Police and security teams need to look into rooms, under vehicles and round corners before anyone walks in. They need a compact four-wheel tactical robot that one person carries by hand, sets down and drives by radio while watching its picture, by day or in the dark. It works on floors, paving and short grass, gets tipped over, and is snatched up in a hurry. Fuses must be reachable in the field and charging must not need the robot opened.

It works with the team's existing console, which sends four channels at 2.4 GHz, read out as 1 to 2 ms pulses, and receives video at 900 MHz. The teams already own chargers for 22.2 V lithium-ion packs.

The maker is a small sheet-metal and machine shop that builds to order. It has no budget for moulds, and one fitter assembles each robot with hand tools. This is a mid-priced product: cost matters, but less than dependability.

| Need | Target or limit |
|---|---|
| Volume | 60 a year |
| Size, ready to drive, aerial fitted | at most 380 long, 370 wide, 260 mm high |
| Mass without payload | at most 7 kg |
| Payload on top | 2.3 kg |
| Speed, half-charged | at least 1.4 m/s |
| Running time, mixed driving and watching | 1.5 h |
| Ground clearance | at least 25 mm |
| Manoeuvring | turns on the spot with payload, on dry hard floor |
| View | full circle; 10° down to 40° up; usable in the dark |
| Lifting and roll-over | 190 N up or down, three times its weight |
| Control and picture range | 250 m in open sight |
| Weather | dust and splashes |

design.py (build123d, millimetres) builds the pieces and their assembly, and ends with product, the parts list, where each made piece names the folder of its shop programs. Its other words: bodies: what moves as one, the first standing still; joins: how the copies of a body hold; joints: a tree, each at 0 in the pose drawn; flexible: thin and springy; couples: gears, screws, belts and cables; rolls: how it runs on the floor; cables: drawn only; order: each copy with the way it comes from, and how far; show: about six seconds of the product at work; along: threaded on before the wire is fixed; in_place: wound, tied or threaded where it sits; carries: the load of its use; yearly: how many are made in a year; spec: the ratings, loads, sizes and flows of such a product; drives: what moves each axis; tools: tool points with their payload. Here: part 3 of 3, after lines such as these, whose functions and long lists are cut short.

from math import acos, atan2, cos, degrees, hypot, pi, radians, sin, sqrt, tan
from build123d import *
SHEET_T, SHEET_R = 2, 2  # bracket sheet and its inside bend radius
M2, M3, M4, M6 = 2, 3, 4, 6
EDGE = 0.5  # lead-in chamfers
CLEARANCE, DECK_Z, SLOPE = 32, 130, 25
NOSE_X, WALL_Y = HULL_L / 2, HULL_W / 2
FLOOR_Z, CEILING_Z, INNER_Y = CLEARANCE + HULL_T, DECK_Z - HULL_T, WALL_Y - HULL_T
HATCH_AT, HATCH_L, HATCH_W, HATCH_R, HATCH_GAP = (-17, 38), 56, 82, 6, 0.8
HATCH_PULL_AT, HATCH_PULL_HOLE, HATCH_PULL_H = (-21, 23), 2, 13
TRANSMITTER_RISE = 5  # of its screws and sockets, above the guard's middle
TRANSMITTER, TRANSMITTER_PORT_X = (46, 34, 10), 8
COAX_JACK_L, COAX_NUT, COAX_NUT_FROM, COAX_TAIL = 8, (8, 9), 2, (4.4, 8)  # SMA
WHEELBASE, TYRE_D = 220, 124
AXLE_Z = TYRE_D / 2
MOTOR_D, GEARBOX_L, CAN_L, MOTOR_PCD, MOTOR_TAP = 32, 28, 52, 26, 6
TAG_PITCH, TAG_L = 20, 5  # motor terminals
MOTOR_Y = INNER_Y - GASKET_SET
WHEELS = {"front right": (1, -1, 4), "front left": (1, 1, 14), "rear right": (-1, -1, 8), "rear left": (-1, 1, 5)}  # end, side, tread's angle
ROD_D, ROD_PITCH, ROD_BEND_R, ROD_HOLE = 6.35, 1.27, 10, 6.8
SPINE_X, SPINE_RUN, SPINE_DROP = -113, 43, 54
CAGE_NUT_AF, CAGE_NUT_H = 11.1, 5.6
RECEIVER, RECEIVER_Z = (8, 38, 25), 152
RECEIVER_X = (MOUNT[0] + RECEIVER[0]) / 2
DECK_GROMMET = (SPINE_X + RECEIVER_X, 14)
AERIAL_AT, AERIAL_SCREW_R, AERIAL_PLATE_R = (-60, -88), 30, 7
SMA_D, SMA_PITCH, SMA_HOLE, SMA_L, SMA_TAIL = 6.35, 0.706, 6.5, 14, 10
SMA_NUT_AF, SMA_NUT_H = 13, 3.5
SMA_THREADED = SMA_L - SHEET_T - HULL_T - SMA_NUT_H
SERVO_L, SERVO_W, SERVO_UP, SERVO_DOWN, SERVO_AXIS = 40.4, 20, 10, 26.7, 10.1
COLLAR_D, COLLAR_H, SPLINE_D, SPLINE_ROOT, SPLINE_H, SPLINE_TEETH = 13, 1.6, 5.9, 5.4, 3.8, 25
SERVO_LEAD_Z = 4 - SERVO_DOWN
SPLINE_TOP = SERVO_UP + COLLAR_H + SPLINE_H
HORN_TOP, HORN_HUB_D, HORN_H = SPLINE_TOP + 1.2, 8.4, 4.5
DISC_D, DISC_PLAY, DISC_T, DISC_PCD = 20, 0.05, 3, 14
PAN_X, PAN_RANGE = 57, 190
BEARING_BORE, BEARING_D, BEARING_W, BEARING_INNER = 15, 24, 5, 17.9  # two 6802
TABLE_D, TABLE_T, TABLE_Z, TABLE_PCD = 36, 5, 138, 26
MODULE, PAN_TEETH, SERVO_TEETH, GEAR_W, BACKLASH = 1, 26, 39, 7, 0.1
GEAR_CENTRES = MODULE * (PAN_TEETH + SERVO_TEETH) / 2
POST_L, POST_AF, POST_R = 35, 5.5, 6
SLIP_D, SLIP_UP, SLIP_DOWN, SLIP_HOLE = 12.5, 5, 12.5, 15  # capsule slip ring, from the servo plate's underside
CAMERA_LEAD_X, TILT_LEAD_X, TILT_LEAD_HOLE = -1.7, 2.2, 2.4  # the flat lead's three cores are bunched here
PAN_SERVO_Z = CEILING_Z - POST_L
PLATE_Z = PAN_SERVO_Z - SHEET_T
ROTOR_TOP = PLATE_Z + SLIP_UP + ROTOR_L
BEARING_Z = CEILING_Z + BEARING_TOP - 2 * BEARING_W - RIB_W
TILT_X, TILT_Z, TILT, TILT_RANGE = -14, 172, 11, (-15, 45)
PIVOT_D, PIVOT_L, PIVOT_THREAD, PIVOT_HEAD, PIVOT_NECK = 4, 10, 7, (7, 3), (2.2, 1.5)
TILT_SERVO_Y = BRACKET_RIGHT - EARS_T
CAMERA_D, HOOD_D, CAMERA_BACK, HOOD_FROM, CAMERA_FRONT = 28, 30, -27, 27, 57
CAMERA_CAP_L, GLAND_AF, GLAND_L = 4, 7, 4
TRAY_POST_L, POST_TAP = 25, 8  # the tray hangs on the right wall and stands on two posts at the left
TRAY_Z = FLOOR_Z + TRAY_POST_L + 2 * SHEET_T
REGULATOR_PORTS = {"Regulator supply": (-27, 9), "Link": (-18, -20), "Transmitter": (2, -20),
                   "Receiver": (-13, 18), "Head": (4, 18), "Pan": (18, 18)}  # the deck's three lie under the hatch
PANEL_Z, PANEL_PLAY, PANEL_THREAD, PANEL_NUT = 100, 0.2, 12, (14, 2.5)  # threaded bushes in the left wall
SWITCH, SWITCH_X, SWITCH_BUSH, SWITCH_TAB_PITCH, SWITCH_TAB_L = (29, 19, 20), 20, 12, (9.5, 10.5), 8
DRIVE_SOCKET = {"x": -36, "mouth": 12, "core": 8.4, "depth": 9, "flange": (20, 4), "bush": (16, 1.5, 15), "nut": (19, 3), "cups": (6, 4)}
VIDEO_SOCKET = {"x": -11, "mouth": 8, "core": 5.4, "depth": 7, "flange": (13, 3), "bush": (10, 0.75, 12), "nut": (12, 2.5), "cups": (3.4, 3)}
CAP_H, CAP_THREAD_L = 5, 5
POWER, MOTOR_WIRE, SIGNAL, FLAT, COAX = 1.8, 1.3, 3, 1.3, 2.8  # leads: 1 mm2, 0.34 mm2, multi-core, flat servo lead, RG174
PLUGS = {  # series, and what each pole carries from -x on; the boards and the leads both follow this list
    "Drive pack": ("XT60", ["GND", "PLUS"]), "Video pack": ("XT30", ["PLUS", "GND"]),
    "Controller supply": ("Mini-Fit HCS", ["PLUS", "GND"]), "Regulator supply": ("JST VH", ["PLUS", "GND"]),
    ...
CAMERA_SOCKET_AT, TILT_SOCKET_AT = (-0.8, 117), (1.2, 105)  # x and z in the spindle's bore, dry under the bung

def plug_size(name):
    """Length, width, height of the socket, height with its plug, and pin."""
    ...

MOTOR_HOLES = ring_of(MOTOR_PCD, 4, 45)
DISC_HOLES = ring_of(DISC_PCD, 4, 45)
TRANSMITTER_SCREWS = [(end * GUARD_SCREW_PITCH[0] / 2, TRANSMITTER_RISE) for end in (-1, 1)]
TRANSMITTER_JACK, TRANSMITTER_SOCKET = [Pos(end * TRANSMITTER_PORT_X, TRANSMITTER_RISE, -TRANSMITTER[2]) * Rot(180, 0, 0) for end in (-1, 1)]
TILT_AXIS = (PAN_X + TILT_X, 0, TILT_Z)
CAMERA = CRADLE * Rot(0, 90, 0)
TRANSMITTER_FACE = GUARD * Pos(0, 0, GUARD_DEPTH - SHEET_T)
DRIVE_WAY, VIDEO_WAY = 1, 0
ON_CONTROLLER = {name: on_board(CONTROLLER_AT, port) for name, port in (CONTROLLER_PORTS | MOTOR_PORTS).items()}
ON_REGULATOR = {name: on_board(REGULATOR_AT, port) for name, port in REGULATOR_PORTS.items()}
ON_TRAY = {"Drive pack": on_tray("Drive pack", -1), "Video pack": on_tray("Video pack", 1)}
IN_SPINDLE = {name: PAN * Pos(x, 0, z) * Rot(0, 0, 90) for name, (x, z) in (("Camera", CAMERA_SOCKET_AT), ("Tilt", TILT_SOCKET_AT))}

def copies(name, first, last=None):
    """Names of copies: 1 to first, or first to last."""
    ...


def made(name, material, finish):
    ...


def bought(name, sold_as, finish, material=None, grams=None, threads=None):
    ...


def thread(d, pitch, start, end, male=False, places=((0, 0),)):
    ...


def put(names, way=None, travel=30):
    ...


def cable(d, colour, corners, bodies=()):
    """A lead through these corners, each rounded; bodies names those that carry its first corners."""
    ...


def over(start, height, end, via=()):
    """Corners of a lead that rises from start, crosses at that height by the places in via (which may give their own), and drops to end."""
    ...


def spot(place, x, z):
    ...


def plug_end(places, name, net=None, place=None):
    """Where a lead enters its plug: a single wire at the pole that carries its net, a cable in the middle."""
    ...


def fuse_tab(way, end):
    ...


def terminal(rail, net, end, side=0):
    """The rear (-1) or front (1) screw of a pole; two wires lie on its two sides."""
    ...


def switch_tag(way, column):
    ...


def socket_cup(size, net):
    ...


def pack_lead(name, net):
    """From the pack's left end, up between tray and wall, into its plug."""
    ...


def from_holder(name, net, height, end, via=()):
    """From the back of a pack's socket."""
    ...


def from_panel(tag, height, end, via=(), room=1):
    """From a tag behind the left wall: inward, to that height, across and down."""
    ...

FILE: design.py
def to_cup(way, size, via):
    """From the switch's charging contact to a charging socket."""
    tag, cup = switch_tag(way, CHARGE), socket_cup(size, "PLUS")
    return [tag, (tag[0], tag[1] - TURN_ROOM, tag[2]), *[(x, y, tag[2]) for x, y in via], (cup[0], cup[1] - TURN_ROOM, cup[2]), cup]


def motor_lead(wheel, net):
    """From a motor's tag to its bridge; the front ones run low between pan servo and slip ring, under the deck's leads."""
    end, side, _ = WHEELS[wheel]
    pole = 1 if net == "B" else -1
    x, tail = end * WHEELBASE / 2 + pole * TAG_PITCH / 2, MOTOR_Y - GEARBOX_L - CAN_L - TAG_L
    to = plug_end(ON_CONTROLLER, "Motor", net, wheel)
    high, lane = MOTOR_LEAD_Z + side, AISLE_Y - pole
    aisle = [*[(along, lane) for along in AISLE_X[:2]], (AISLE_X[2], lane, high), (to[0], to[1] + 9 - pole, high)] if end > 0 else []
    return [(x, side * tail, AXLE_Z), *over((x, side * 4, AXLE_Z), AISLE_Z + side if aisle else high, to, aisle)]


def from_window(start, height, end, via=()):
    """From a plug on the transmitter's back, inward and up."""
    return [start, *over((start[0], start[1] + 10, start[2]), height, end, via)]


def lanyard(size):
    """Keeps a socket's cap."""
    x, (flange_d, flange_h) = size["x"], size["flange"]
    low = PANEL_Z - flange_d / 2 - 4
    return [(x, WALL_Y + 1, PANEL_Z - flange_d / 2), (x, WALL_Y + 1, low), (x, WALL_Y + flange_h + CAP_H - 1, low), (x, WALL_Y + flange_h + CAP_H - 1, PANEL_Z - size["mouth"] / 2 - 1.5)]


BEND_RATIO, TURN_ROOM, PACK_LEAD_Y = 3.2, 6, 86
AISLE_X, AISLE_Y, AISLE_Z, MOTOR_LEAD_Z = (86, 36, 16), -19.5, 72, 87
STRIP_NETS = [("drive", "GND"), ("drive", "PLUS"), ("video", "GND"), ("video", "PLUS")]  # the terminal block's poles, from the right
CHARGE, COMMON, RUN = -1, 0, 1  # the switch's contacts, from the rear
COLOURS = {"PLUS": "red", "GND": "black", "B": "red", "A": "black"}
RECEIVER_END = RECEIVER[1] / 2
PULL = (HATCH_AT[0] + HATCH_PULL_AT[0], HATCH_AT[1] + HATCH_PULL_AT[1])
HEAD_LEAD_Z = TABLE_Z + 6.5  # low enough for the camera to tilt over it
CAMERA_LEAD, TILT_LEAD = (PAN_X + CAMERA_LEAD_X, 0), (PAN_X + TILT_LEAD_X, 0)
SERVO_LEAD_OUT = PAN_SERVO_Z + SERVO_LEAD_Z

PAYLOAD_X = -75  # the free deck behind the hatch
CAGE_LOAD = 190  # three times the robot's weight: in a roll-over, or snatched up by the cage
GEAR_MOTOR = "planetary gear motor 32 mm, 24 V, 19:1, 265 rpm, 0.35 N m, 0.8 A"
TYRE = "foam-filled model truck tyre, 5 in chevron, 2.2 in bead"
PAN_SERVO_UNIT = "programmable digital servo 40 x 20, 270 deg over pulses of 1 to 2 ms, 5 V, 1.8 N m"
TILT_SERVO_UNIT = "analogue servo 40 x 20, 180 deg, 5 V, 0.4 N m"
CAMERA_UNIT = "colour bullet camera 30 x 84 with ten infrared LEDs, 9 to 15 V, 3 W"
RECEIVER_UNIT = "2.4 GHz fail-safe radio receiver, five channels, 5 V, one of a diversity pair"
SLIP_RING_UNIT = "capsule slip ring 12.5 mm with flange, six ways, 2 A each, gold contacts"
AERIAL_UNIT = "whip aerial 900 MHz, SMA plug"
TERMINAL_UNIT = "barrier terminal block, 4 poles, 9.5 mm, 20 A"
TIE_UNIT = "nylon zip tie, 7.6 wide, 540 N"
PIVOT_BEARING = "flanged ball bearing F684ZZ 4 x 9 x 4"
SHEET, BAR, STAINLESS = "aluminium 5052-H32", "aluminium 6061-T6", "stainless steel 304"
BLACK, BLACK_STEEL = "#1d1a17 paint", "blackened steel"
OUTPUT_THREAD = thread(M3, 0.5, SPLINE_TOP, SPLINE_TOP - SPLINE_H - 1)
BOARD_SOCKETS = {"Motor controller-1": ["Controller supply socket-1", *copies("Motor socket", 4), "Link socket-1"],
                 "Regulator-1": ["Link socket-2", *[f"{name} socket-1" for name in REGULATOR_PORTS if name != "Link"]]}
TOP, UNDER, LEFT, RIGHT, FRONT, REAR = (0, 0, 1), (0, 0, -1), (0, 1, 0), (0, -1, 0), (1, 0, 0), (-1, 0, 0)
OUTWARD = [(0, side, 0) for _, side, _ in WHEELS.values()]
INWARD = [(0, -side, 0) for _, side, _ in WHEELS.values()]
CAMERA_AHEAD, CAMERA_UP = [(cos(radians(angle)), 0, sin(radians(angle))) for angle in (TILT, TILT + 90)]


def plug_pair(name, kind, amps, finish):
    series, nets = PLUGS[name]
    rating = f"{series}, {len(nets)} poles, {amps} A"
    return bought(f"{name} socket", f"{kind} {rating}", finish, "PA6") | bought(f"{name} plug", f"keyed plug {rating}", finish, "PA6")


def charging_set(name, size, sold_as, grams):
    (bush, pitch, length), mouth, top = size["bush"], size["mouth"], size["flange"][1]
    return {**bought(name, sold_as, "nickel", "brass", grams, thread(bush, pitch, 0, -length, male=True) + thread(mouth, 1, top, top - size["depth"])),
            **bought(f"{name} nut", f"panel nut M{bush}x{pitch}, {size['nut'][0]} across flats", "nickel", "brass", None, thread(bush, pitch, 0, size["nut"][1])),
            **bought(f"{name} cap", f"sealing screw cap M{mouth}x1 on a lanyard", "black plastic", "PA6", None, thread(mouth, 1, 0, -CAP_THREAD_L, male=True))}


def motor_steps(k):
    return [put(f"Motor gasket-{k}", INWARD[k - 1], 10),
            put([f"Gearbox-{k}", f"Motor-{k}", f"Motor shaft-{k}"], INWARD[k - 1], 22) | {"path": [[0, INWARD[k - 1][1] * 22, 0], [0, 0, 100]]},
            put(copies("Motor screw", 4 * k - 3, 4 * k), OUTWARD[k - 1], 15)]


def wheel_steps(k):
    out = OUTWARD[k - 1]
    return [put(f"Hub-{k}", out), put(f"Hub screw-{k}", (0, 0, -out[1]), 10),
            {"group": f"wheel {k}", "steps": [put(f"Rim-{k}"), put([f"Tyre-{k}", f"Tyre foam-{k}"], out, 60)]},
            put(f"@wheel {k}", out, 60), put(f"Wheel washer-{k}", out, 40), put(f"Wheel nut-{k}", out, 40)]


product = {
    "name": "Compact four-wheel surveillance robot",
    "yearly": 60,
    "pieces": {
        **made("Hull pan", SHEET, BLACK), **made("Right wall", SHEET, BLACK), **made("Left wall", SHEET, BLACK), **made("Deck", SHEET, BLACK),
        **made("Hatch", SHEET, BLACK), **made("Hatch frame", SHEET, BLACK), **made("Hatch seal", "foam", "black foam"),
        **made("Side guard", SHEET, BLACK), **made("Transmitter seal", "foam", "black foam"), **made("Aerial plate", SHEET, "aluminium"),
        **made("Motor gasket", "card", "card"),  # impregnated gasket paper, hard enough to clamp through
        **made("Hub", "stainless steel 303", "stainless steel"), **made("Rim", BAR, "polished aluminium"),
        **made("Cage hoop", STAINLESS, "stainless steel"), **made("Cage spine", STAINLESS, "stainless steel"), **made("Cage brace", STAINLESS, "stainless steel"),
        **made("Cage bow", STAINLESS, "stainless steel"),
        **made("Receiver mount", BAR, BLACK),
        **made("Pan housing", BAR, "aluminium"), **made("Pan spindle", "stainless steel 303", "stainless steel"),
        **made("Pan gear", "brass C360", "brass"), **made("Servo gear", "acetal (POM)", "white plastic"), **made("Servo plate", SHEET, "aluminium"),
        **made("Camera bracket", SHEET, BLACK), **made("Camera cradle", SHEET, BLACK), **made("Camera pad", "rubber NBR", "black rubber"),

        **made("Spindle bung", "rubber EPDM", "black rubber"), **made("Rotor coupling", "rubber EPDM", "black rubber"),
        **made("Pack pad", "foam", "black foam"), **made("Pack strap", SHEET, "aluminium"), **made("Tray", SHEET, "aluminium"),
        **made("Motor controller", "FR4", "green"), **made("Regulator", "FR4", "green"),

        **bought("Gearbox", GEAR_MOTOR, "steel", "steel and zinc", 115, thread(M3, 0.5, 0, -MOTOR_TAP, places=MOTOR_HOLES)),
        **bought("Motor", GEAR_MOTOR, "grey zinc steel", "zinc steel", 155),
        **bought("Motor shaft", GEAR_MOTOR, "steel", "steel C45", 6),
        **bought("Tyre", TYRE, "#26221f rubber", "rubber NR", 150), **bought("Tyre foam", TYRE, "grey foam", "foam", 20),
        **bought("Pan servo", PAN_SERVO_UNIT, "black plastic", "PA6-GF30", 59),
        **bought("Pan servo output", PAN_SERVO_UNIT, "brass", "brass", 1, OUTPUT_THREAD),
        **bought("Pan horn", "disc horn 20 mm, 25-tooth spline, four M3", "aluminium", "aluminium", 3, thread(M3, 0.5, HORN_TOP, HORN_TOP - DISC_T, places=DISC_HOLES)),
        **bought("Tilt servo", TILT_SERVO_UNIT, "black plastic", "PA6-GF30", 38),
        **bought("Tilt servo screws", TILT_SERVO_UNIT, "zinc steel", "steel"),
        **bought("Tilt servo output", TILT_SERVO_UNIT, "brass", "brass", 1, OUTPUT_THREAD),
        **bought("Tilt horn", "single-arm horn 20 mm, 25-tooth spline, one 2.2 hole", "white plastic", "PA6", 1),
        **bought("Slip ring", SLIP_RING_UNIT, "black plastic", "PC", 9), **bought("Slip ring rotor", SLIP_RING_UNIT, "black plastic", "PC", 1),
        **bought("Camera", CAMERA_UNIT, "gloss black paint", "aluminium", 120), **bought("Camera gland", CAMERA_UNIT, "nickel", "brass"),
        **bought("Camera window", CAMERA_UNIT, "clear", "glass", 2), **bought("Camera lamps", CAMERA_UNIT, "#e0cfa8 plastic", "epoxy", 4),
        "Camera tie": {"bought": TIE_UNIT, "finish": "black plastic", "material": "PA6", "grams": 1.5, "flexible": True},
        **bought("Tie head", TIE_UNIT, "black plastic", "PA6", 1),
        **bought("Receiver", RECEIVER_UNIT, "black plastic", "ABS", 10), **bought("Receiver screws", RECEIVER_UNIT, "zinc steel", "steel"),
        **bought("Video transmitter", "video transmitter 900 MHz, 9 to 15 V, 3 W, sealed case with its sockets at the back", "black paint", "aluminium", 35,
                 thread(M3, 0.5, 0, 2 - TRANSMITTER[2], places=TRANSMITTER_SCREWS)
                 + thread(SMA_D, SMA_PITCH, -TRANSMITTER[2], -TRANSMITTER[2] - COAX_JACK_L, male=True, places=[(-TRANSMITTER_PORT_X, TRANSMITTER_RISE)])),
        **bought("Coax plug", "SMA crimp plug for RG174", "brass", "brass", 3, thread(SMA_D, SMA_PITCH, COAX_NUT_FROM, COAX_JACK_L)),
        **bought("Aerial socket", "SMA bulkhead socket for RG174", "brass", "brass", 4, thread(SMA_D, SMA_PITCH, 0, SMA_L, male=True)),
        **bought("Aerial nut", "panel nut 1/4-36 UNS", "brass", "brass", 3, thread(SMA_D, SMA_PITCH, 0, SMA_NUT_H)),
        **bought("Aerial sleeve", AERIAL_UNIT, "black plastic", "ABS and brass", 6, thread(SMA_D, SMA_PITCH, 0, SMA_THREADED + EDGE)),
        **bought("Aerial ferrule", AERIAL_UNIT, "brass", "brass", 2), **bought("Aerial whip", AERIAL_UNIT, "black plastic", "steel in PVC", 3),
        **bought("Drive pack", "lithium-ion battery pack 6S1P, 22.2 V 3 Ah, with protection board and thermistor", "blue plastic", "cells in PVC", 340),
        **bought("Video pack", "lithium-ion battery pack 3S2P, 11.1 V 5 Ah, with protection board and thermistor", "blue plastic", "cells in PVC", 330),
        **bought("Fuse block", "fuse block for two ATO blade fuses, 32 V 30 A", "black plastic", "PBT-GF30 V0", 35),
        **bought("Drive fuse", "ATO blade fuse 10 A 32 V", "red plastic", "PA6", 1), **bought("Video fuse", "ATO blade fuse 3 A 32 V", "violet plastic", "PA6", 1),
        **bought("Terminal block", TERMINAL_UNIT, "black plastic", "PBT-GF30 V0", 15), **bought("Terminal links", TERMINAL_UNIT, "nickel", "brass"),
        **bought("Main switch", "sealed toggle switch M12 with locking lever, on-off-on, DPDT, 20 A 28 V DC", "nickel", "brass and thermoset plastic", 35,
                 thread(PANEL_THREAD, 1, 0, SWITCH_BUSH, male=True)),
        **charging_set("Drive socket", DRIVE_SOCKET, "sealed circular connector M12 T, female, panel, front mount, 63 V 12 A", 18),
        **charging_set("Video socket", VIDEO_SOCKET, "sealed circular connector M8 A, 4 pins, female, panel, front mount, 30 V 3 A", 6),
        **plug_pair("Drive pack", "screw-down socket", 30, "yellow plastic"), **plug_pair("Video pack", "screw-down socket", 15, "yellow plastic"),
        **plug_pair("Controller supply", "board socket", 13, "white plastic"), **plug_pair("Regulator supply", "board socket", 10, "white plastic"),
        **{key: entry for name in ("Motor", "Link", "Transmitter", "Pan") for key, entry in plug_pair(name, "board socket", 3, "white plastic").items()},
        **plug_pair("Receiver", "board socket", 2, "white plastic"), **plug_pair("Head", "board socket", 2, "white plastic"),
        **plug_pair("Camera", "in-line socket", 1, "white plastic"), **plug_pair("Tilt", "in-line socket", 1, "white plastic"),
        **bought("Panel nut", "panel nut M12x1, 14 across flats", "nickel", "brass", None, thread(PANEL_THREAD, 1, 0, PANEL_NUT[1])),
        **bought("Deck seal", "self-adhesive EPDM foam strip 5 x 3", "black foam", "foam", 1),
        **bought("Strap pad", "self-adhesive foam pad 20 x 8 x 3", "black foam", "foam", 0.1),
        **bought("Hatch stop", "spacer washer 3.2 x 6 x 1", "zinc steel", "steel", 0.16),
        **bought("Grommet", "split rubber grommet for a 10 mm hole, 10 x 3, 3 mm panel", "black rubber", "rubber", 1),
        **bought("Pan bearing outer", "BEARING 6802", "steel"), **bought("Pan bearing inner", "BEARING 6802", "steel"),
        **bought("Pivot bearing outer", PIVOT_BEARING, "steel", "bearing steel", 0.8), **bought("Pivot bearing inner", PIVOT_BEARING, "steel", "bearing steel", 0.3),
        **bought("Pivot screw", "shoulder screw 4 x 10, M3 x 7", BLACK_STEEL, "steel", 2, thread(M3, 0.5, -PIVOT_L - PIVOT_NECK[1], -PIVOT_L - PIVOT_THREAD, male=True)),
        **bought("Spindle clip", "shaft circlip DIN 471 15 x 1", BLACK_STEEL, "spring steel", 0.7),
        **{name: {"bought": f"hexagon standoff M3 x {length}, female-female, 5.5 across flats, brass", "finish": "brass", "material": "brass", "grams": grams,
                  "threads": thread(M3, 0.5, 0, POST_TAP) + thread(M3, 0.5, length, length - POST_TAP)}
           for name, length, grams in (("Post", POST_L, 7), ("Tray post", TRAY_POST_L, 4.82))},
        **bought("Cage nut", "hexagon nut 1/4-20 UNC", "zinc steel", "steel", 3, thread(ROD_D, ROD_PITCH, 0, CAGE_NUT_H)),
        **bought("Cage lock nut", "nylon-insert nut 1/4-20 UNC", "zinc steel", "steel", 4, thread(ROD_D, ROD_PITCH, 0, CAGE_NUT_H)),
        **bought("Cage washer", "ISO7089 M6", "zinc steel"), **bought("Wheel nut", "ISO7040 M6", "zinc steel"),
        **bought("Wheel washer", "thick washer DIN 7349 M6, 17 x 3", "zinc steel", "steel", 4.6),
        **bought("Strap stud", "STUD M3x10", "zinc steel"), **bought("Standoff", "STANDOFF M3x8", "zinc steel"),
        **bought("Ear screw", "ISO7045 M3x12", "zinc steel"), **bought("Horn screw", "ISO7045 M3x5", "zinc steel"),
        **bought("Board screw", "ISO7045 M3x6", "zinc steel"), **bought("Cradle screw", "ISO7045 M2x6", "zinc steel"),
        **bought("Cradle nut", "ISO4032 M2", "zinc steel"), **bought("Skirt screw", "ISO4762 M3x10", BLACK_STEEL),
        **bought("Block stud", "STUD M3x10", "zinc steel"), **bought("Disc screw", "ISO7380 M3x10", BLACK_STEEL),
        **bought("Mount screw", "ISO4026 M4x10", BLACK_STEEL),
        **{f"{use} screw": {"bought": "ISO4026 M4x5", "finish": BLACK_STEEL} for use in ("Hub", "Gear")},
        **{f"{use} screw": {"bought": "ISO4762 M3x8", "finish": BLACK_STEEL} for use in ("Deck", "Guard")},
        **{f"{use} screw": {"bought": "ISO7380 M3x8", "finish": BLACK_STEEL} for use in ("Hatch", "Transmitter", "Motor", "Housing", "Post", "Slip ring", "Bracket", "Leg", "Tray")},
        **{f"{use} washer": {"bought": "ISO7089 M3", "finish": "zinc steel"} for use in ("Pivot", "Ear", "Post", "Slip ring", "Tray")},
        **{f"{use} nut": {"bought": "CLINCH M3", "finish": "zinc steel"} for use in ("Skirt", "Deck", "Guard", "Leg", "Slip ring")},
        **{f"{use} nut": {"bought": "ISO10511 M3", "finish": "zinc steel"} for use in ("Ear", "Strap", "Block", "Pivot")},
    },
    "bodies": {
        "hull": ["Hull pan-1"],
        **{f"{name} wheel": [f"{piece}-{k}" for piece in ("Motor shaft", "Hub", "Hub screw", "Rim", "Tyre", "Tyre foam", "Wheel washer", "Wheel nut")]
           for k, name in enumerate(WHEELS, 1)},
        "servo gear": ["Pan servo output-1", "Pan horn-1", "Horn screw-1", "Servo gear-1", *copies("Disc screw", 4)],
        "head": ["Pan spindle-1", "Spindle bung-1", *copies("Pan bearing inner", 2), "Pan gear-1", "Gear screw-1", "Spindle clip-1", "Camera bracket-1", *copies("Bracket screw", 4),
                 "Tilt servo-1", "Tilt servo screws-1", *copies("Ear screw", 5, 8), *copies("Ear washer", 5, 8), *copies("Ear nut", 5, 8), "Pivot bearing outer-1",
                 "Slip ring rotor-1", "Rotor coupling-1", *[f"{name} {half}-1" for name in IN_SPINDLE for half in ("socket", "plug")]],
        "camera": ["Tilt servo output-1", "Tilt horn-1", "Horn screw-2", "Camera cradle-1", "Cradle screw-1", "Cradle nut-1", "Pivot nut-1", "Pivot washer-1",
                   "Pivot screw-1", "Pivot bearing inner-1", "Camera pad-1", "Camera-1", "Camera gland-1", "Camera window-1", "Camera lamps-1", "Camera tie-1", "Tie head-1"],
    },
    "joins": [
        # TIG seams of hull and cage; the hull's are dressed flush where the deck's skirts lie
        ["Right wall-1", "Hull pan-1", "weld"], ["Left wall-1", "Hull pan-1", "weld"], ["Cage spine-1", "Cage hoop-1", "weld"],
        *[[brace, rod, "weld"] for brace in copies("Cage brace", 2) for rod in ("Cage spine-1", "Cage hoop-1")],
        *[[name, "Cage hoop-1", "weld"] for name in copies("Cage bow", 2)],
        # self-clinching hardware
        *[[name, "Hull pan-1", "press"] for name in copies("Skirt nut", 8) + copies("Strap stud", 4)],
        *[[name, "Servo plate-1", "press"] for name in copies("Slip ring nut", 3)],
        *[[name, "Right wall-1", "press"] for name in copies("Guard nut", 4)],
        *[[name, "Hatch frame-1", "press"] for name in copies("Deck nut", 6)],
        *[[name, "Aerial plate-1", "press"] for name in copies("Deck nut", 7, 9)],
        *[[name, "Tray-1", "press"] for name in copies("Leg nut", 2) + copies("Block stud", 8) + copies("Standoff", 8)],
        ["Spindle bung-1", "Pan spindle-1", "press"], ["Rotor coupling-1", "Pan spindle-1", "press"], ["Rotor coupling-1", "Slip ring rotor-1", "press"],
        *[[name, board_copy, "solder"] for board_copy, names in BOARD_SOCKETS.items() for name in names],
        # the plugs' contacts grip the pins
        *[[f"{name} plug-{k}", f"{name} socket-{k}", "press"] for name in PLUGS for k in range(1, {"Motor": 4, "Link": 2}.get(name, 1) + 1)],
        ["Transmitter plug-2", "Video transmitter-1", "press"],
        ["Drive fuse-1", "Fuse block-1", "press"], ["Video fuse-1", "Fuse block-1", "press"],  # spring contacts grip the blades
        ["Pivot bearing outer-1", "Camera bracket-1", "glue"],  # retaining compound
        *[[name, "Hatch frame-1", "glue"] for name in copies("Hatch stop", 6)],
        # tyre beads with cyanoacrylate; seals, pads and receivers by their adhesive backing
        *[[f"Tyre-{k}", f"Rim-{k}", "glue"] for k in range(1, 5)],
        *[[name, "Deck-1", "glue"] for name in copies("Deck seal", 2)],
        *[[name, "Hull pan-1", "glue"] for name in copies("Pack pad", 2)], ["Pack pad-3", "Drive pack-1", "glue"], ["Pack pad-4", "Video pack-1", "glue"],
        *[[name, f"Pack strap-{k}", "glue"] for k in (1, 2) for name in copies("Strap pad", 4 * k - 3, 4 * k)],
        *[[name, "Receiver mount-1", "glue"] for name in copies("Receiver", 2)],
        ["Hatch seal-1", "Hatch frame-1", "glue"], ["Transmitter seal-1", "Right wall-1", "glue"], ["Camera pad-1", "Camera cradle-1", "glue"],
        ["Camera tie-1", "Camera-1", "tie"], ["Camera tie-1", "Camera cradle-1", "tie"],
        ["Camera tie-1", "Tie head-1", "glue"],
        ["Spindle clip-1", "Pan spindle-1", "snap"],  # opened with pliers; it backs up the gear's set screw
    ],
    "joints": [
        *[{"name": name, "type": "hinge", "on": "hull", "moves": f"{name} wheel", "at": [end * WHEELBASE / 2, side * WALL_Y, AXLE_Z], "axis": [0, 1, 0]}
          for name, (end, side, _) in WHEELS.items()],
        {"name": "pan", "type": "hinge", "on": "hull", "moves": "head", "at": [PAN_X, 0, BEARING_Z + BEARING_W], "axis": [0, 0, 1], "range": [-PAN_RANGE, PAN_RANGE]},
        {"name": "pan servo", "type": "hinge", "on": "hull", "moves": "servo gear", "at": [PAN_X, -GEAR_CENTRES, PAN_SERVO_Z + SERVO_UP], "axis": [0, 0, 1]},
        {"name": "tilt", "type": "hinge", "on": "head", "moves": "camera", "at": list(TILT_AXIS), "axis": [0, -1, 0], "range": [angle - TILT for angle in TILT_RANGE]},
    ],
    "couples": [{"follows": "pan servo", "drive": "pan", "ratio": -PAN_TEETH / SERVO_TEETH, "between": ["Servo gear-1", "Pan gear-1"]}],
    "drives": [  # torques are estimates; the wheels' speed is at 24 V, and the pack gives 25.2 V full and 22.2 V half way
        *[{"joint": name, "by": [f"Gearbox-{k}", f"Motor shaft-{k}"], "rated": 0.35, "peak": 1.0, "speed": 265 * 6} for k, name in enumerate(WHEELS, 1)],
        {"joint": "pan", "by": ["Pan servo-1", "Pan servo output-1"], "rated": 0.37, "peak": 1.1, "speed": 450},
        {"joint": "tilt", "by": ["Tilt servo-1", "Tilt servo output-1"], "rated": 0.13, "peak": 0.4, "speed": 300},
    ],
    "rolls": {"along": [1, 0, 0], "wheels": [[name, f"Tyre-{k}"] for k, name in enumerate(WHEELS, 1)]},
    "tools": [{"on": "Deck-1", "at": [PAYLOAD_X, 0, DECK_Z], "payload_kg": 2.3}],
    "carries": [{"on": ["Cage hoop-1"], "newtons": CAGE_LOAD}],
    # Drive rail: drive pack, 22.2 V, 3.2 A rated and 9.6 A peak -> XT60 -> 10 A fuse -> main switch, upper pole -> terminal block -> motor controller, on 1 mm2.
    #   Each motor has its own bridge and plug, on 0.34 mm2 wire; the two of a side follow one radio channel.
    #   A bridge gives 2.4 A at most and reports its current. The controller sums each motor's I2t, and once a winding has had its share
    #   (5 s stalled, from cold) folds the limit back to the rated 0.8 A. The bridges short the motors to brake; there are no brakes or encoders.
    # Video rail: video pack, 9 to 12.6 V, 0.7 A in use and 2.2 A peak -> XT30 -> 3 A fuse -> main switch, lower pole -> terminal block -> regulator,
    #   where a MOSFET blocks a reversed supply. Camera and video transmitter take this rail, by leads that carry the video too; RG174 to the aerial.
    # Servo rail: regulator, 5 V, 3 A. Both receivers by a six-core lead that brings four channels back; pan and tilt servo by flat leads.
    #   The pan servo is programmed to make its whole travel on the receivers' pulses of 1 to 2 ms.
    #   The link lead takes two channels and the video pack's level to the motor controller, and joins the two packs' negatives.
    #   The receivers' pulses are 3.3 V high; the controller makes 3.3 V for its logic from the drive rail.
    #   When either pack runs low the controller halves the speed, as the sign to drive home.
    # Camera and tilt servo plug into the slip ring's leads inside the spindle, and one six-core lead runs from its stator to the regulator.
    # The main switch stands at run, off or charge: only at charge do the charging sockets reach the packs, each through its pack's fuse.
    #   The M12 socket is wired with 1 mm2; the M8 socket with 0.34 mm2, which its solder cups take.
    # Off and charge cut all drives; loss of radio sets them to neutral.
    # Wires are soldered to the motors and the charging sockets; their push-on tabs and ring tags at fuses, switch and terminal block aren't drawn
    "cables": [
        # these keep clear of the way from the hatch down to the fuses and to the deck's plugs, and lie under the leads that come with the deck
        *[cable(POWER, COLOURS[net], pack_lead(name, net)) for name in ON_TRAY for net in ("PLUS", "GND")],
        cable(POWER, "red", from_holder("Drive pack", "PLUS", 84, fuse_tab(DRIVE_WAY, -1))),
        cable(POWER, "black", from_holder("Drive pack", "GND", 81, terminal("drive", "GND", -1, 1), [(-80, 34), (-80, 7)])),
        cable(POWER, "red", from_holder("Video pack", "PLUS", 84, fuse_tab(VIDEO_WAY, -1), [(40, 74), (-33, 74)])),
        cable(POWER, "black", from_holder("Video pack", "GND", 81.5, terminal("video", "GND", -1, -1), [(44, 77), (-42, 77), (-54, 40), (-65, 27), (-65, 18)])),
        cable(POWER, "red", from_panel(switch_tag(DRIVE_WAY, COMMON), None, fuse_tab(DRIVE_WAY, 1), room=4)),
        cable(POWER, "red", from_panel(switch_tag(VIDEO_WAY, COMMON), None, fuse_tab(VIDEO_WAY, 1), room=2)),
        cable(POWER, "red", from_panel(switch_tag(DRIVE_WAY, RUN), 117, terminal("drive", "PLUS", -1), [(14, 80), (-60, 80), (-80, 50, 104), (-80, 18, 104)])),
        cable(POWER, "red", from_panel(switch_tag(VIDEO_WAY, RUN), 114, terminal("video", "PLUS", -1), [(14, 76), (-56, 76)], room=2)),
        cable(POWER, "red", to_cup(DRIVE_WAY, DRIVE_SOCKET, [(-2, 64), (-6, 76)])),
        cable(MOTOR_WIRE, "red", to_cup(VIDEO_WAY, VIDEO_SOCKET, [(-3, 64)])),
        cable(POWER, "black", from_panel(socket_cup(DRIVE_SOCKET, "GND"), None, terminal("drive", "GND", -1, -1), [(-84, 44), (-84, -4)])),
        cable(MOTOR_WIRE, "black", from_panel(socket_cup(VIDEO_SOCKET, "GND"), 88, terminal("video", "GND", -1, 1), [(-46, 80), (-66, 34)])),
        cable(POWER, "red", over(terminal("drive", "PLUS", 1), 101, plug_end(ON_CONTROLLER, "Controller supply", "PLUS"))),
        cable(POWER, "black", over(terminal("drive", "GND", 1), 103.5, plug_end(ON_CONTROLLER, "Controller supply", "GND"))),
        cable(POWER, "red", over(terminal("video", "PLUS", 1), 94, plug_end(ON_REGULATOR, "Regulator supply", "PLUS"))),
        cable(POWER, "black", over(terminal("video", "GND", 1), 96.5, plug_end(ON_REGULATOR, "Regulator supply", "GND"))),
        *[cable(MOTOR_WIRE, COLOURS[net], motor_lead(wheel, net)) for wheel in WHEELS for net in PLUGS["Motor"][1]],
        cable(SIGNAL, "grey", [(*DECK_GROMMET, RECEIVER_Z - RECEIVER[2] / 2), *over((*DECK_GROMMET, DECK_Z), 108, plug_end(ON_REGULATOR, "Receiver"))[1:]]),
        cable(FLAT, "black", [(SPINE_X + end * RECEIVER_X, y, RECEIVER_Z) for end, y in ((1, RECEIVER_END), (1, RECEIVER_END + 5), (-1, RECEIVER_END + 5), (-1, RECEIVER_END))]),
        cable(0.6, "grey", [(SPINE_X - RECEIVER_X + run, RECEIVER_END - 2, RECEIVER_Z + RECEIVER[2] / 2 + rise) for run, rise in ((0, 0), (-1, 4), (-10, 9))]),  # receiver aerial
        cable(SIGNAL, "grey", over(plug_end(ON_CONTROLLER, "Link"), 92, plug_end(ON_REGULATOR, "Link"))),
        cable(SIGNAL, "yellow", from_window(spot(TRANSMITTER_FACE * TRANSMITTER_SOCKET, 0, plug_size("Transmitter")[3]), 100, plug_end(ON_REGULATOR, "Transmitter"))),
        cable(COAX, "brown", from_window(spot(TRANSMITTER_FACE * TRANSMITTER_JACK, 0, COAX_NUT_FROM + COAX_NUT[1] + COAX_TAIL[1]), 105,
                                         (*AERIAL_AT, CEILING_Z - SHEET_T - SMA_TAIL), [(-20, -52), (AERIAL_AT[0], -52)])),  # with slack to come out through the window
        cable(FLAT, "orange", [(PAN_X + SERVO_AXIS, -GEAR_CENTRES, SERVO_LEAD_OUT),
                               *over((76, -GEAR_CENTRES, SERVO_LEAD_OUT), 82, plug_end(ON_REGULATOR, "Pan"), [(76, -12), (28, -12), (14, 0, 87)])]),
        cable(SIGNAL, "black", [(PAN_X, 0, PLATE_Z - SLIP_DOWN), (PAN_X, 0, TRAY_Z + 3), *over((36, 32, TRAY_Z + 3), 97, plug_end(ON_REGULATOR, "Head"))]),
        # the rotor's leads are long enough to lift their plugs out of the spindle; their slack lies folded in the bore
        cable(FLAT, "grey", [(*CAMERA_LEAD, ROTOR_TOP), (*CAMERA_LEAD, CAMERA_SOCKET_AT[1])], ["head"] * 2),
        cable(FLAT, "grey", [(PAN_X + TILT_SOCKET_AT[0], 0, z) for z in (ROTOR_TOP, TILT_SOCKET_AT[1])], ["head"] * 2),
        cable(FLAT, "black", [(TILT_AXIS[0] - SERVO_AXIS, TILT_SERVO_Y + SERVO_LEAD_Z, TILT_Z), (28, TILT_SERVO_Y + SERVO_LEAD_Z, TILT_Z), (28, TILT_SERVO_Y + SERVO_LEAD_Z, 158),
                              (24, -37, 154), (17, -33, 150), (17, -23, HEAD_LEAD_Z - 1), (TILT_LEAD[0], -23, HEAD_LEAD_Z - 1), (*TILT_LEAD, HEAD_LEAD_Z - 1),
                              (*TILT_LEAD, plug_end(IN_SPINDLE, "Tilt")[2])], ["head"] * 9),
        cable(SIGNAL, "black", [spot(CAMERA, 0, CAMERA_BACK - GLAND_L), (-1, 0, 163.5), (0, -11, 141), (28, -19.5, HEAD_LEAD_Z), (CAMERA_LEAD[0], -19.5, HEAD_LEAD_Z),
                                (*CAMERA_LEAD, HEAD_LEAD_Z), (*CAMERA_LEAD, plug_end(IN_SPINDLE, "Camera")[2])], ["camera"] * 2 + ["head"] * 5),
        *[cable(0.8, "black", lanyard(size)) for size in (DRIVE_SOCKET, VIDEO_SOCKET)],
        cable(HATCH_PULL_HOLE, "black", [(*PULL, DECK_Z - SHEET_T), (*PULL, DECK_Z + HATCH_PULL_H)]),  # pull cord of the hatch
    ],
    # Screws without a lock nut get threadlocker: medium on motors, hubs and gears, low-strength elsewhere.
    # Wheel nuts take 3 N m. The tilt servo's wide ear holes set the tilt axis; the pan gear is pushed up to its bearing, then locked.
    # The gears' mesh is set with the deck upside down: the servo plate slides in its slots against a 0.1 shim between the teeth, and its three
    # screws are tightened from the open side. The slip ring then finds its centre in the coupling before its own screws are tightened.
    # The deck's three leads are drawn out through the hatch as it is lowered, and plugged in there; the aerial's lead goes out through the window.
    # The pan bearings slide into their seats, and are held between the housing's rib, the spindle's shoulder and the gear.
    # A little butyl putty fills the gaps between the flat lead's three cores where they pass the bung.
    # The hull keeps out splashes only.
    "order": [
        put("Hull pan-1"), put("Right wall-1", RIGHT), put("Left wall-1", LEFT),
        put(copies("Skirt nut", 4), REAR, 10), put(copies("Skirt nut", 5, 8), FRONT, 10), put(copies("Guard nut", 4), LEFT, 10),
        put(copies("Strap stud", 4), UNDER, 15), put("Transmitter seal-1", RIGHT, 10),
        put("Main switch-1", RIGHT, 36), put("Panel nut-1", LEFT, 36), put(["Drive socket-1", "Video socket-1"], LEFT),
        put(["Drive socket nut-1", "Video socket nut-1"], RIGHT, 20), put(["Drive socket cap-1", "Video socket cap-1"], LEFT, 10),
        *[step for k in range(1, 5) for step in motor_steps(k)],
        put(copies("Pack pad", 2), TOP, 100), put(["Drive pack-1", "Video pack-1"], TOP, 100), put(copies("Pack pad", 3, 4), TOP, 100),
        *[step for k in (1, 2) for step in (
            {"group": f"strap {k}", "steps": [put(f"Pack strap-{k}"), put(copies("Strap pad", 4 * k - 3, 4 * k), UNDER)]}, put(f"@strap {k}", TOP, 100))],
        put(copies("Strap nut", 2) + copies("Tray post", 2), TOP, 100),
        *[{"group": board_copy, "steps": [put(board_copy), put(names, TOP, 15)]} for board_copy, names in BOARD_SOCKETS.items()],
        {"group": "electronics", "steps": [
            put("Tray-1"), put(copies("Leg nut", 2), LEFT, 10), put(copies("Standoff", 8) + copies("Block stud", 8), UNDER, 15),
            *[put(f"@{board_copy}", TOP) for board_copy in BOARD_SOCKETS],
            put(["Fuse block-1", "Drive pack socket-1", "Video pack socket-1"], TOP), put(["Terminal block-1", "Terminal links-1"], TOP),
            put(copies("Board screw", 8) + copies("Block nut", 8), TOP),
            put(["Controller supply plug-1", "Regulator supply plug-1", *copies("Link plug", 2), "Transmitter plug-1"], TOP)]},
        {"put": ["@electronics"], "path": [[0, 1, 0], [0, 0, 100]]}, put(copies("Leg screw", 2), RIGHT, 15),
        put(copies("Tray washer", 2), TOP, 80), put(copies("Tray screw", 2), TOP, 80),
        put(copies("Motor plug", 4), TOP), put(["Drive pack plug-1", "Video pack plug-1"], LEFT, 12),
        {"group": "cage", "steps": [
            put("Cage hoop-1"), put("Cage spine-1", REAR),
            put("Cage brace-1", (-1, 1, 0)), put("Cage brace-2", (-1, -1, 0)), put(copies("Cage bow", 2), FRONT),
            put("Receiver mount-1", UNDER, 50), put("Mount screw-1", LEFT, 15), put(copies("Cage nut", 5), UNDER),
            put(["Receiver-1", "Receiver screws-1"], FRONT, 10), put(["Receiver-2", "Receiver screws-2"], REAR, 10)]},
        {"group": "hatch frame", "steps": [put("Hatch frame-1"), put(copies("Deck nut", 6), UNDER, 10),
                                           put("Hatch seal-1", TOP, 10), put(copies("Hatch stop", 6), TOP, 10)]},
        {"group": "aerial plate", "steps": [put("Aerial plate-1"), put(copies("Deck nut", 7, 9), UNDER, 10)]},
        {"group": "pan bearing", "steps": [
            put("Pan housing-1"), *[put([f"Pan bearing outer-{k}", f"Pan bearing inner-{k}"], way, 20) for k, way in ((1, UNDER), (2, TOP))]]},
        {"group": "pan servo", "steps": [
            put("Servo plate-1"), put(copies("Slip ring nut", 3), TOP, 10), put(["Pan servo-1", "Pan servo output-1"], TOP, 40),
            put(copies("Ear washer", 4), TOP), put(copies("Ear screw", 4), TOP), put(copies("Ear nut", 4), UNDER),
            put("Pan horn-1", TOP), put("Horn screw-1", TOP), put("Servo gear-1", TOP), put(copies("Disc screw", 4), TOP)]},
        {"group": "cradle", "steps": [put("Camera cradle-1"), put("Camera pad-1", CAMERA_UP, 40)]},
        *[{"group": name, "steps": [put(f"{name} socket-1"), put(f"{name} plug-1", TOP, 10)]} for name in IN_SPINDLE],
        {"group": "deck", "steps": [
            put("Deck-1"), put(copies("Deck seal", 2), UNDER, 80), put("Grommet-1", TOP, 10),
            put("@hatch frame", UNDER, 80), put("@aerial plate", UNDER, 80), put(copies("Deck screw", 7), TOP),
            put("Aerial socket-1", UNDER), put("Aerial nut-1", TOP),
            put("@pan bearing", UNDER), put(copies("Housing screw", 3), TOP), put("Pan spindle-1", TOP, 50),
            put("Pan gear-1", UNDER), put("Gear screw-1", LEFT, 10), put("Spindle clip-1", UNDER, 10), put("Rotor coupling-1", UNDER, 10),
            put(copies("Post", 3), UNDER), put(copies("Post screw", 3), TOP),
            put("@pan servo", UNDER, 60), put(copies("Post washer", 3), UNDER), put(copies("Post screw", 4, 6), UNDER),
            put(["Slip ring-1", "Slip ring rotor-1"], UNDER), put(copies("Slip ring washer", 3), UNDER), put(copies("Slip ring screw", 3), UNDER),
            put("Camera bracket-1", TOP), put(copies("Bracket screw", 4), TOP, 60),
            put(["Tilt servo-1", "Tilt servo screws-1", "Tilt servo output-1"], RIGHT),
            put(copies("Ear washer", 5, 8), RIGHT), put(copies("Ear screw", 5, 8), RIGHT), put(copies("Ear nut", 5, 8), LEFT, 10),
            put("@Tilt", TOP, 40), put("@Camera", TOP), put("Spindle bung-1", TOP, 20),
            put("Tilt horn-1", LEFT, 10), put("Horn screw-2", LEFT, 10),
            {"put": ["@cradle"], "path": [[0, 3, 0], [0, 0, 60]]}, put("Cradle screw-1", LEFT, 10),
            {"put": ["Cradle nut-1"], "path": [[0, -2.3, 0], [0, 0, 20]]}, put("Pivot washer-1", LEFT, 20),
            put(["Pivot bearing outer-1", "Pivot bearing inner-1"], LEFT, 10), put("Pivot screw-1", LEFT, 20), put("Pivot nut-1", RIGHT, 10),
            put(["Camera-1", "Camera gland-1", "Camera window-1", "Camera lamps-1"], CAMERA_AHEAD, 70),
            {"put": ["Camera tie-1"], "in_place": "tied"}, {"put": ["Tie head-1"], "path": [[0, 2.5, 0], [0, 0, 40]]},  # the head comes with its strap
            put("@cage", TOP, 120), put(copies("Cage washer", 5), UNDER), put(copies("Cage lock nut", 5), UNDER)]},
        put("@deck", TOP, 100), put(copies("Skirt screw", 4), FRONT, 15), put(copies("Skirt screw", 5, 8), REAR, 15),
        {"group": "video link", "steps": [put("Side guard-1"), put("Video transmitter-1", LEFT, 30), put(copies("Transmitter screw", 2), RIGHT, 15),
                                          put(["Coax plug-1", "Transmitter plug-2"], LEFT, 15)]},
        put("@video link", RIGHT), put(copies("Guard screw", 4), RIGHT, 20),
        put(["Receiver plug-1", "Head plug-1", "Pan plug-1", "Drive fuse-1", "Video fuse-1"], TOP, 60), put("Hatch-1", TOP), put(copies("Hatch screw", 2), TOP),
        put(["Aerial sleeve-1", "Aerial ferrule-1", "Aerial whip-1"], TOP),
        *[step for k in range(1, 5) for step in wheel_steps(k)],
    ],
    "show": [
        {"move": {"roll": 400}, "seconds": 1.5},
        {"move": {"pan": 100, "tilt": 30}, "seconds": 1.2},
        {"move": {"pan": -100, "tilt": -20}, "seconds": 1.6},
        {"move": {"pan": 0, "tilt": 0, "roll": 0}, "seconds": 1.7},
    ],
    "spec": {"size": [343, 337, 229], "grams": 6460, "volts": 22.2, "run_hours": 1.5,
             "loads": [{"on": "Cage spine-1", "newtons": CAGE_LOAD, "way": list(TOP)}]},
}
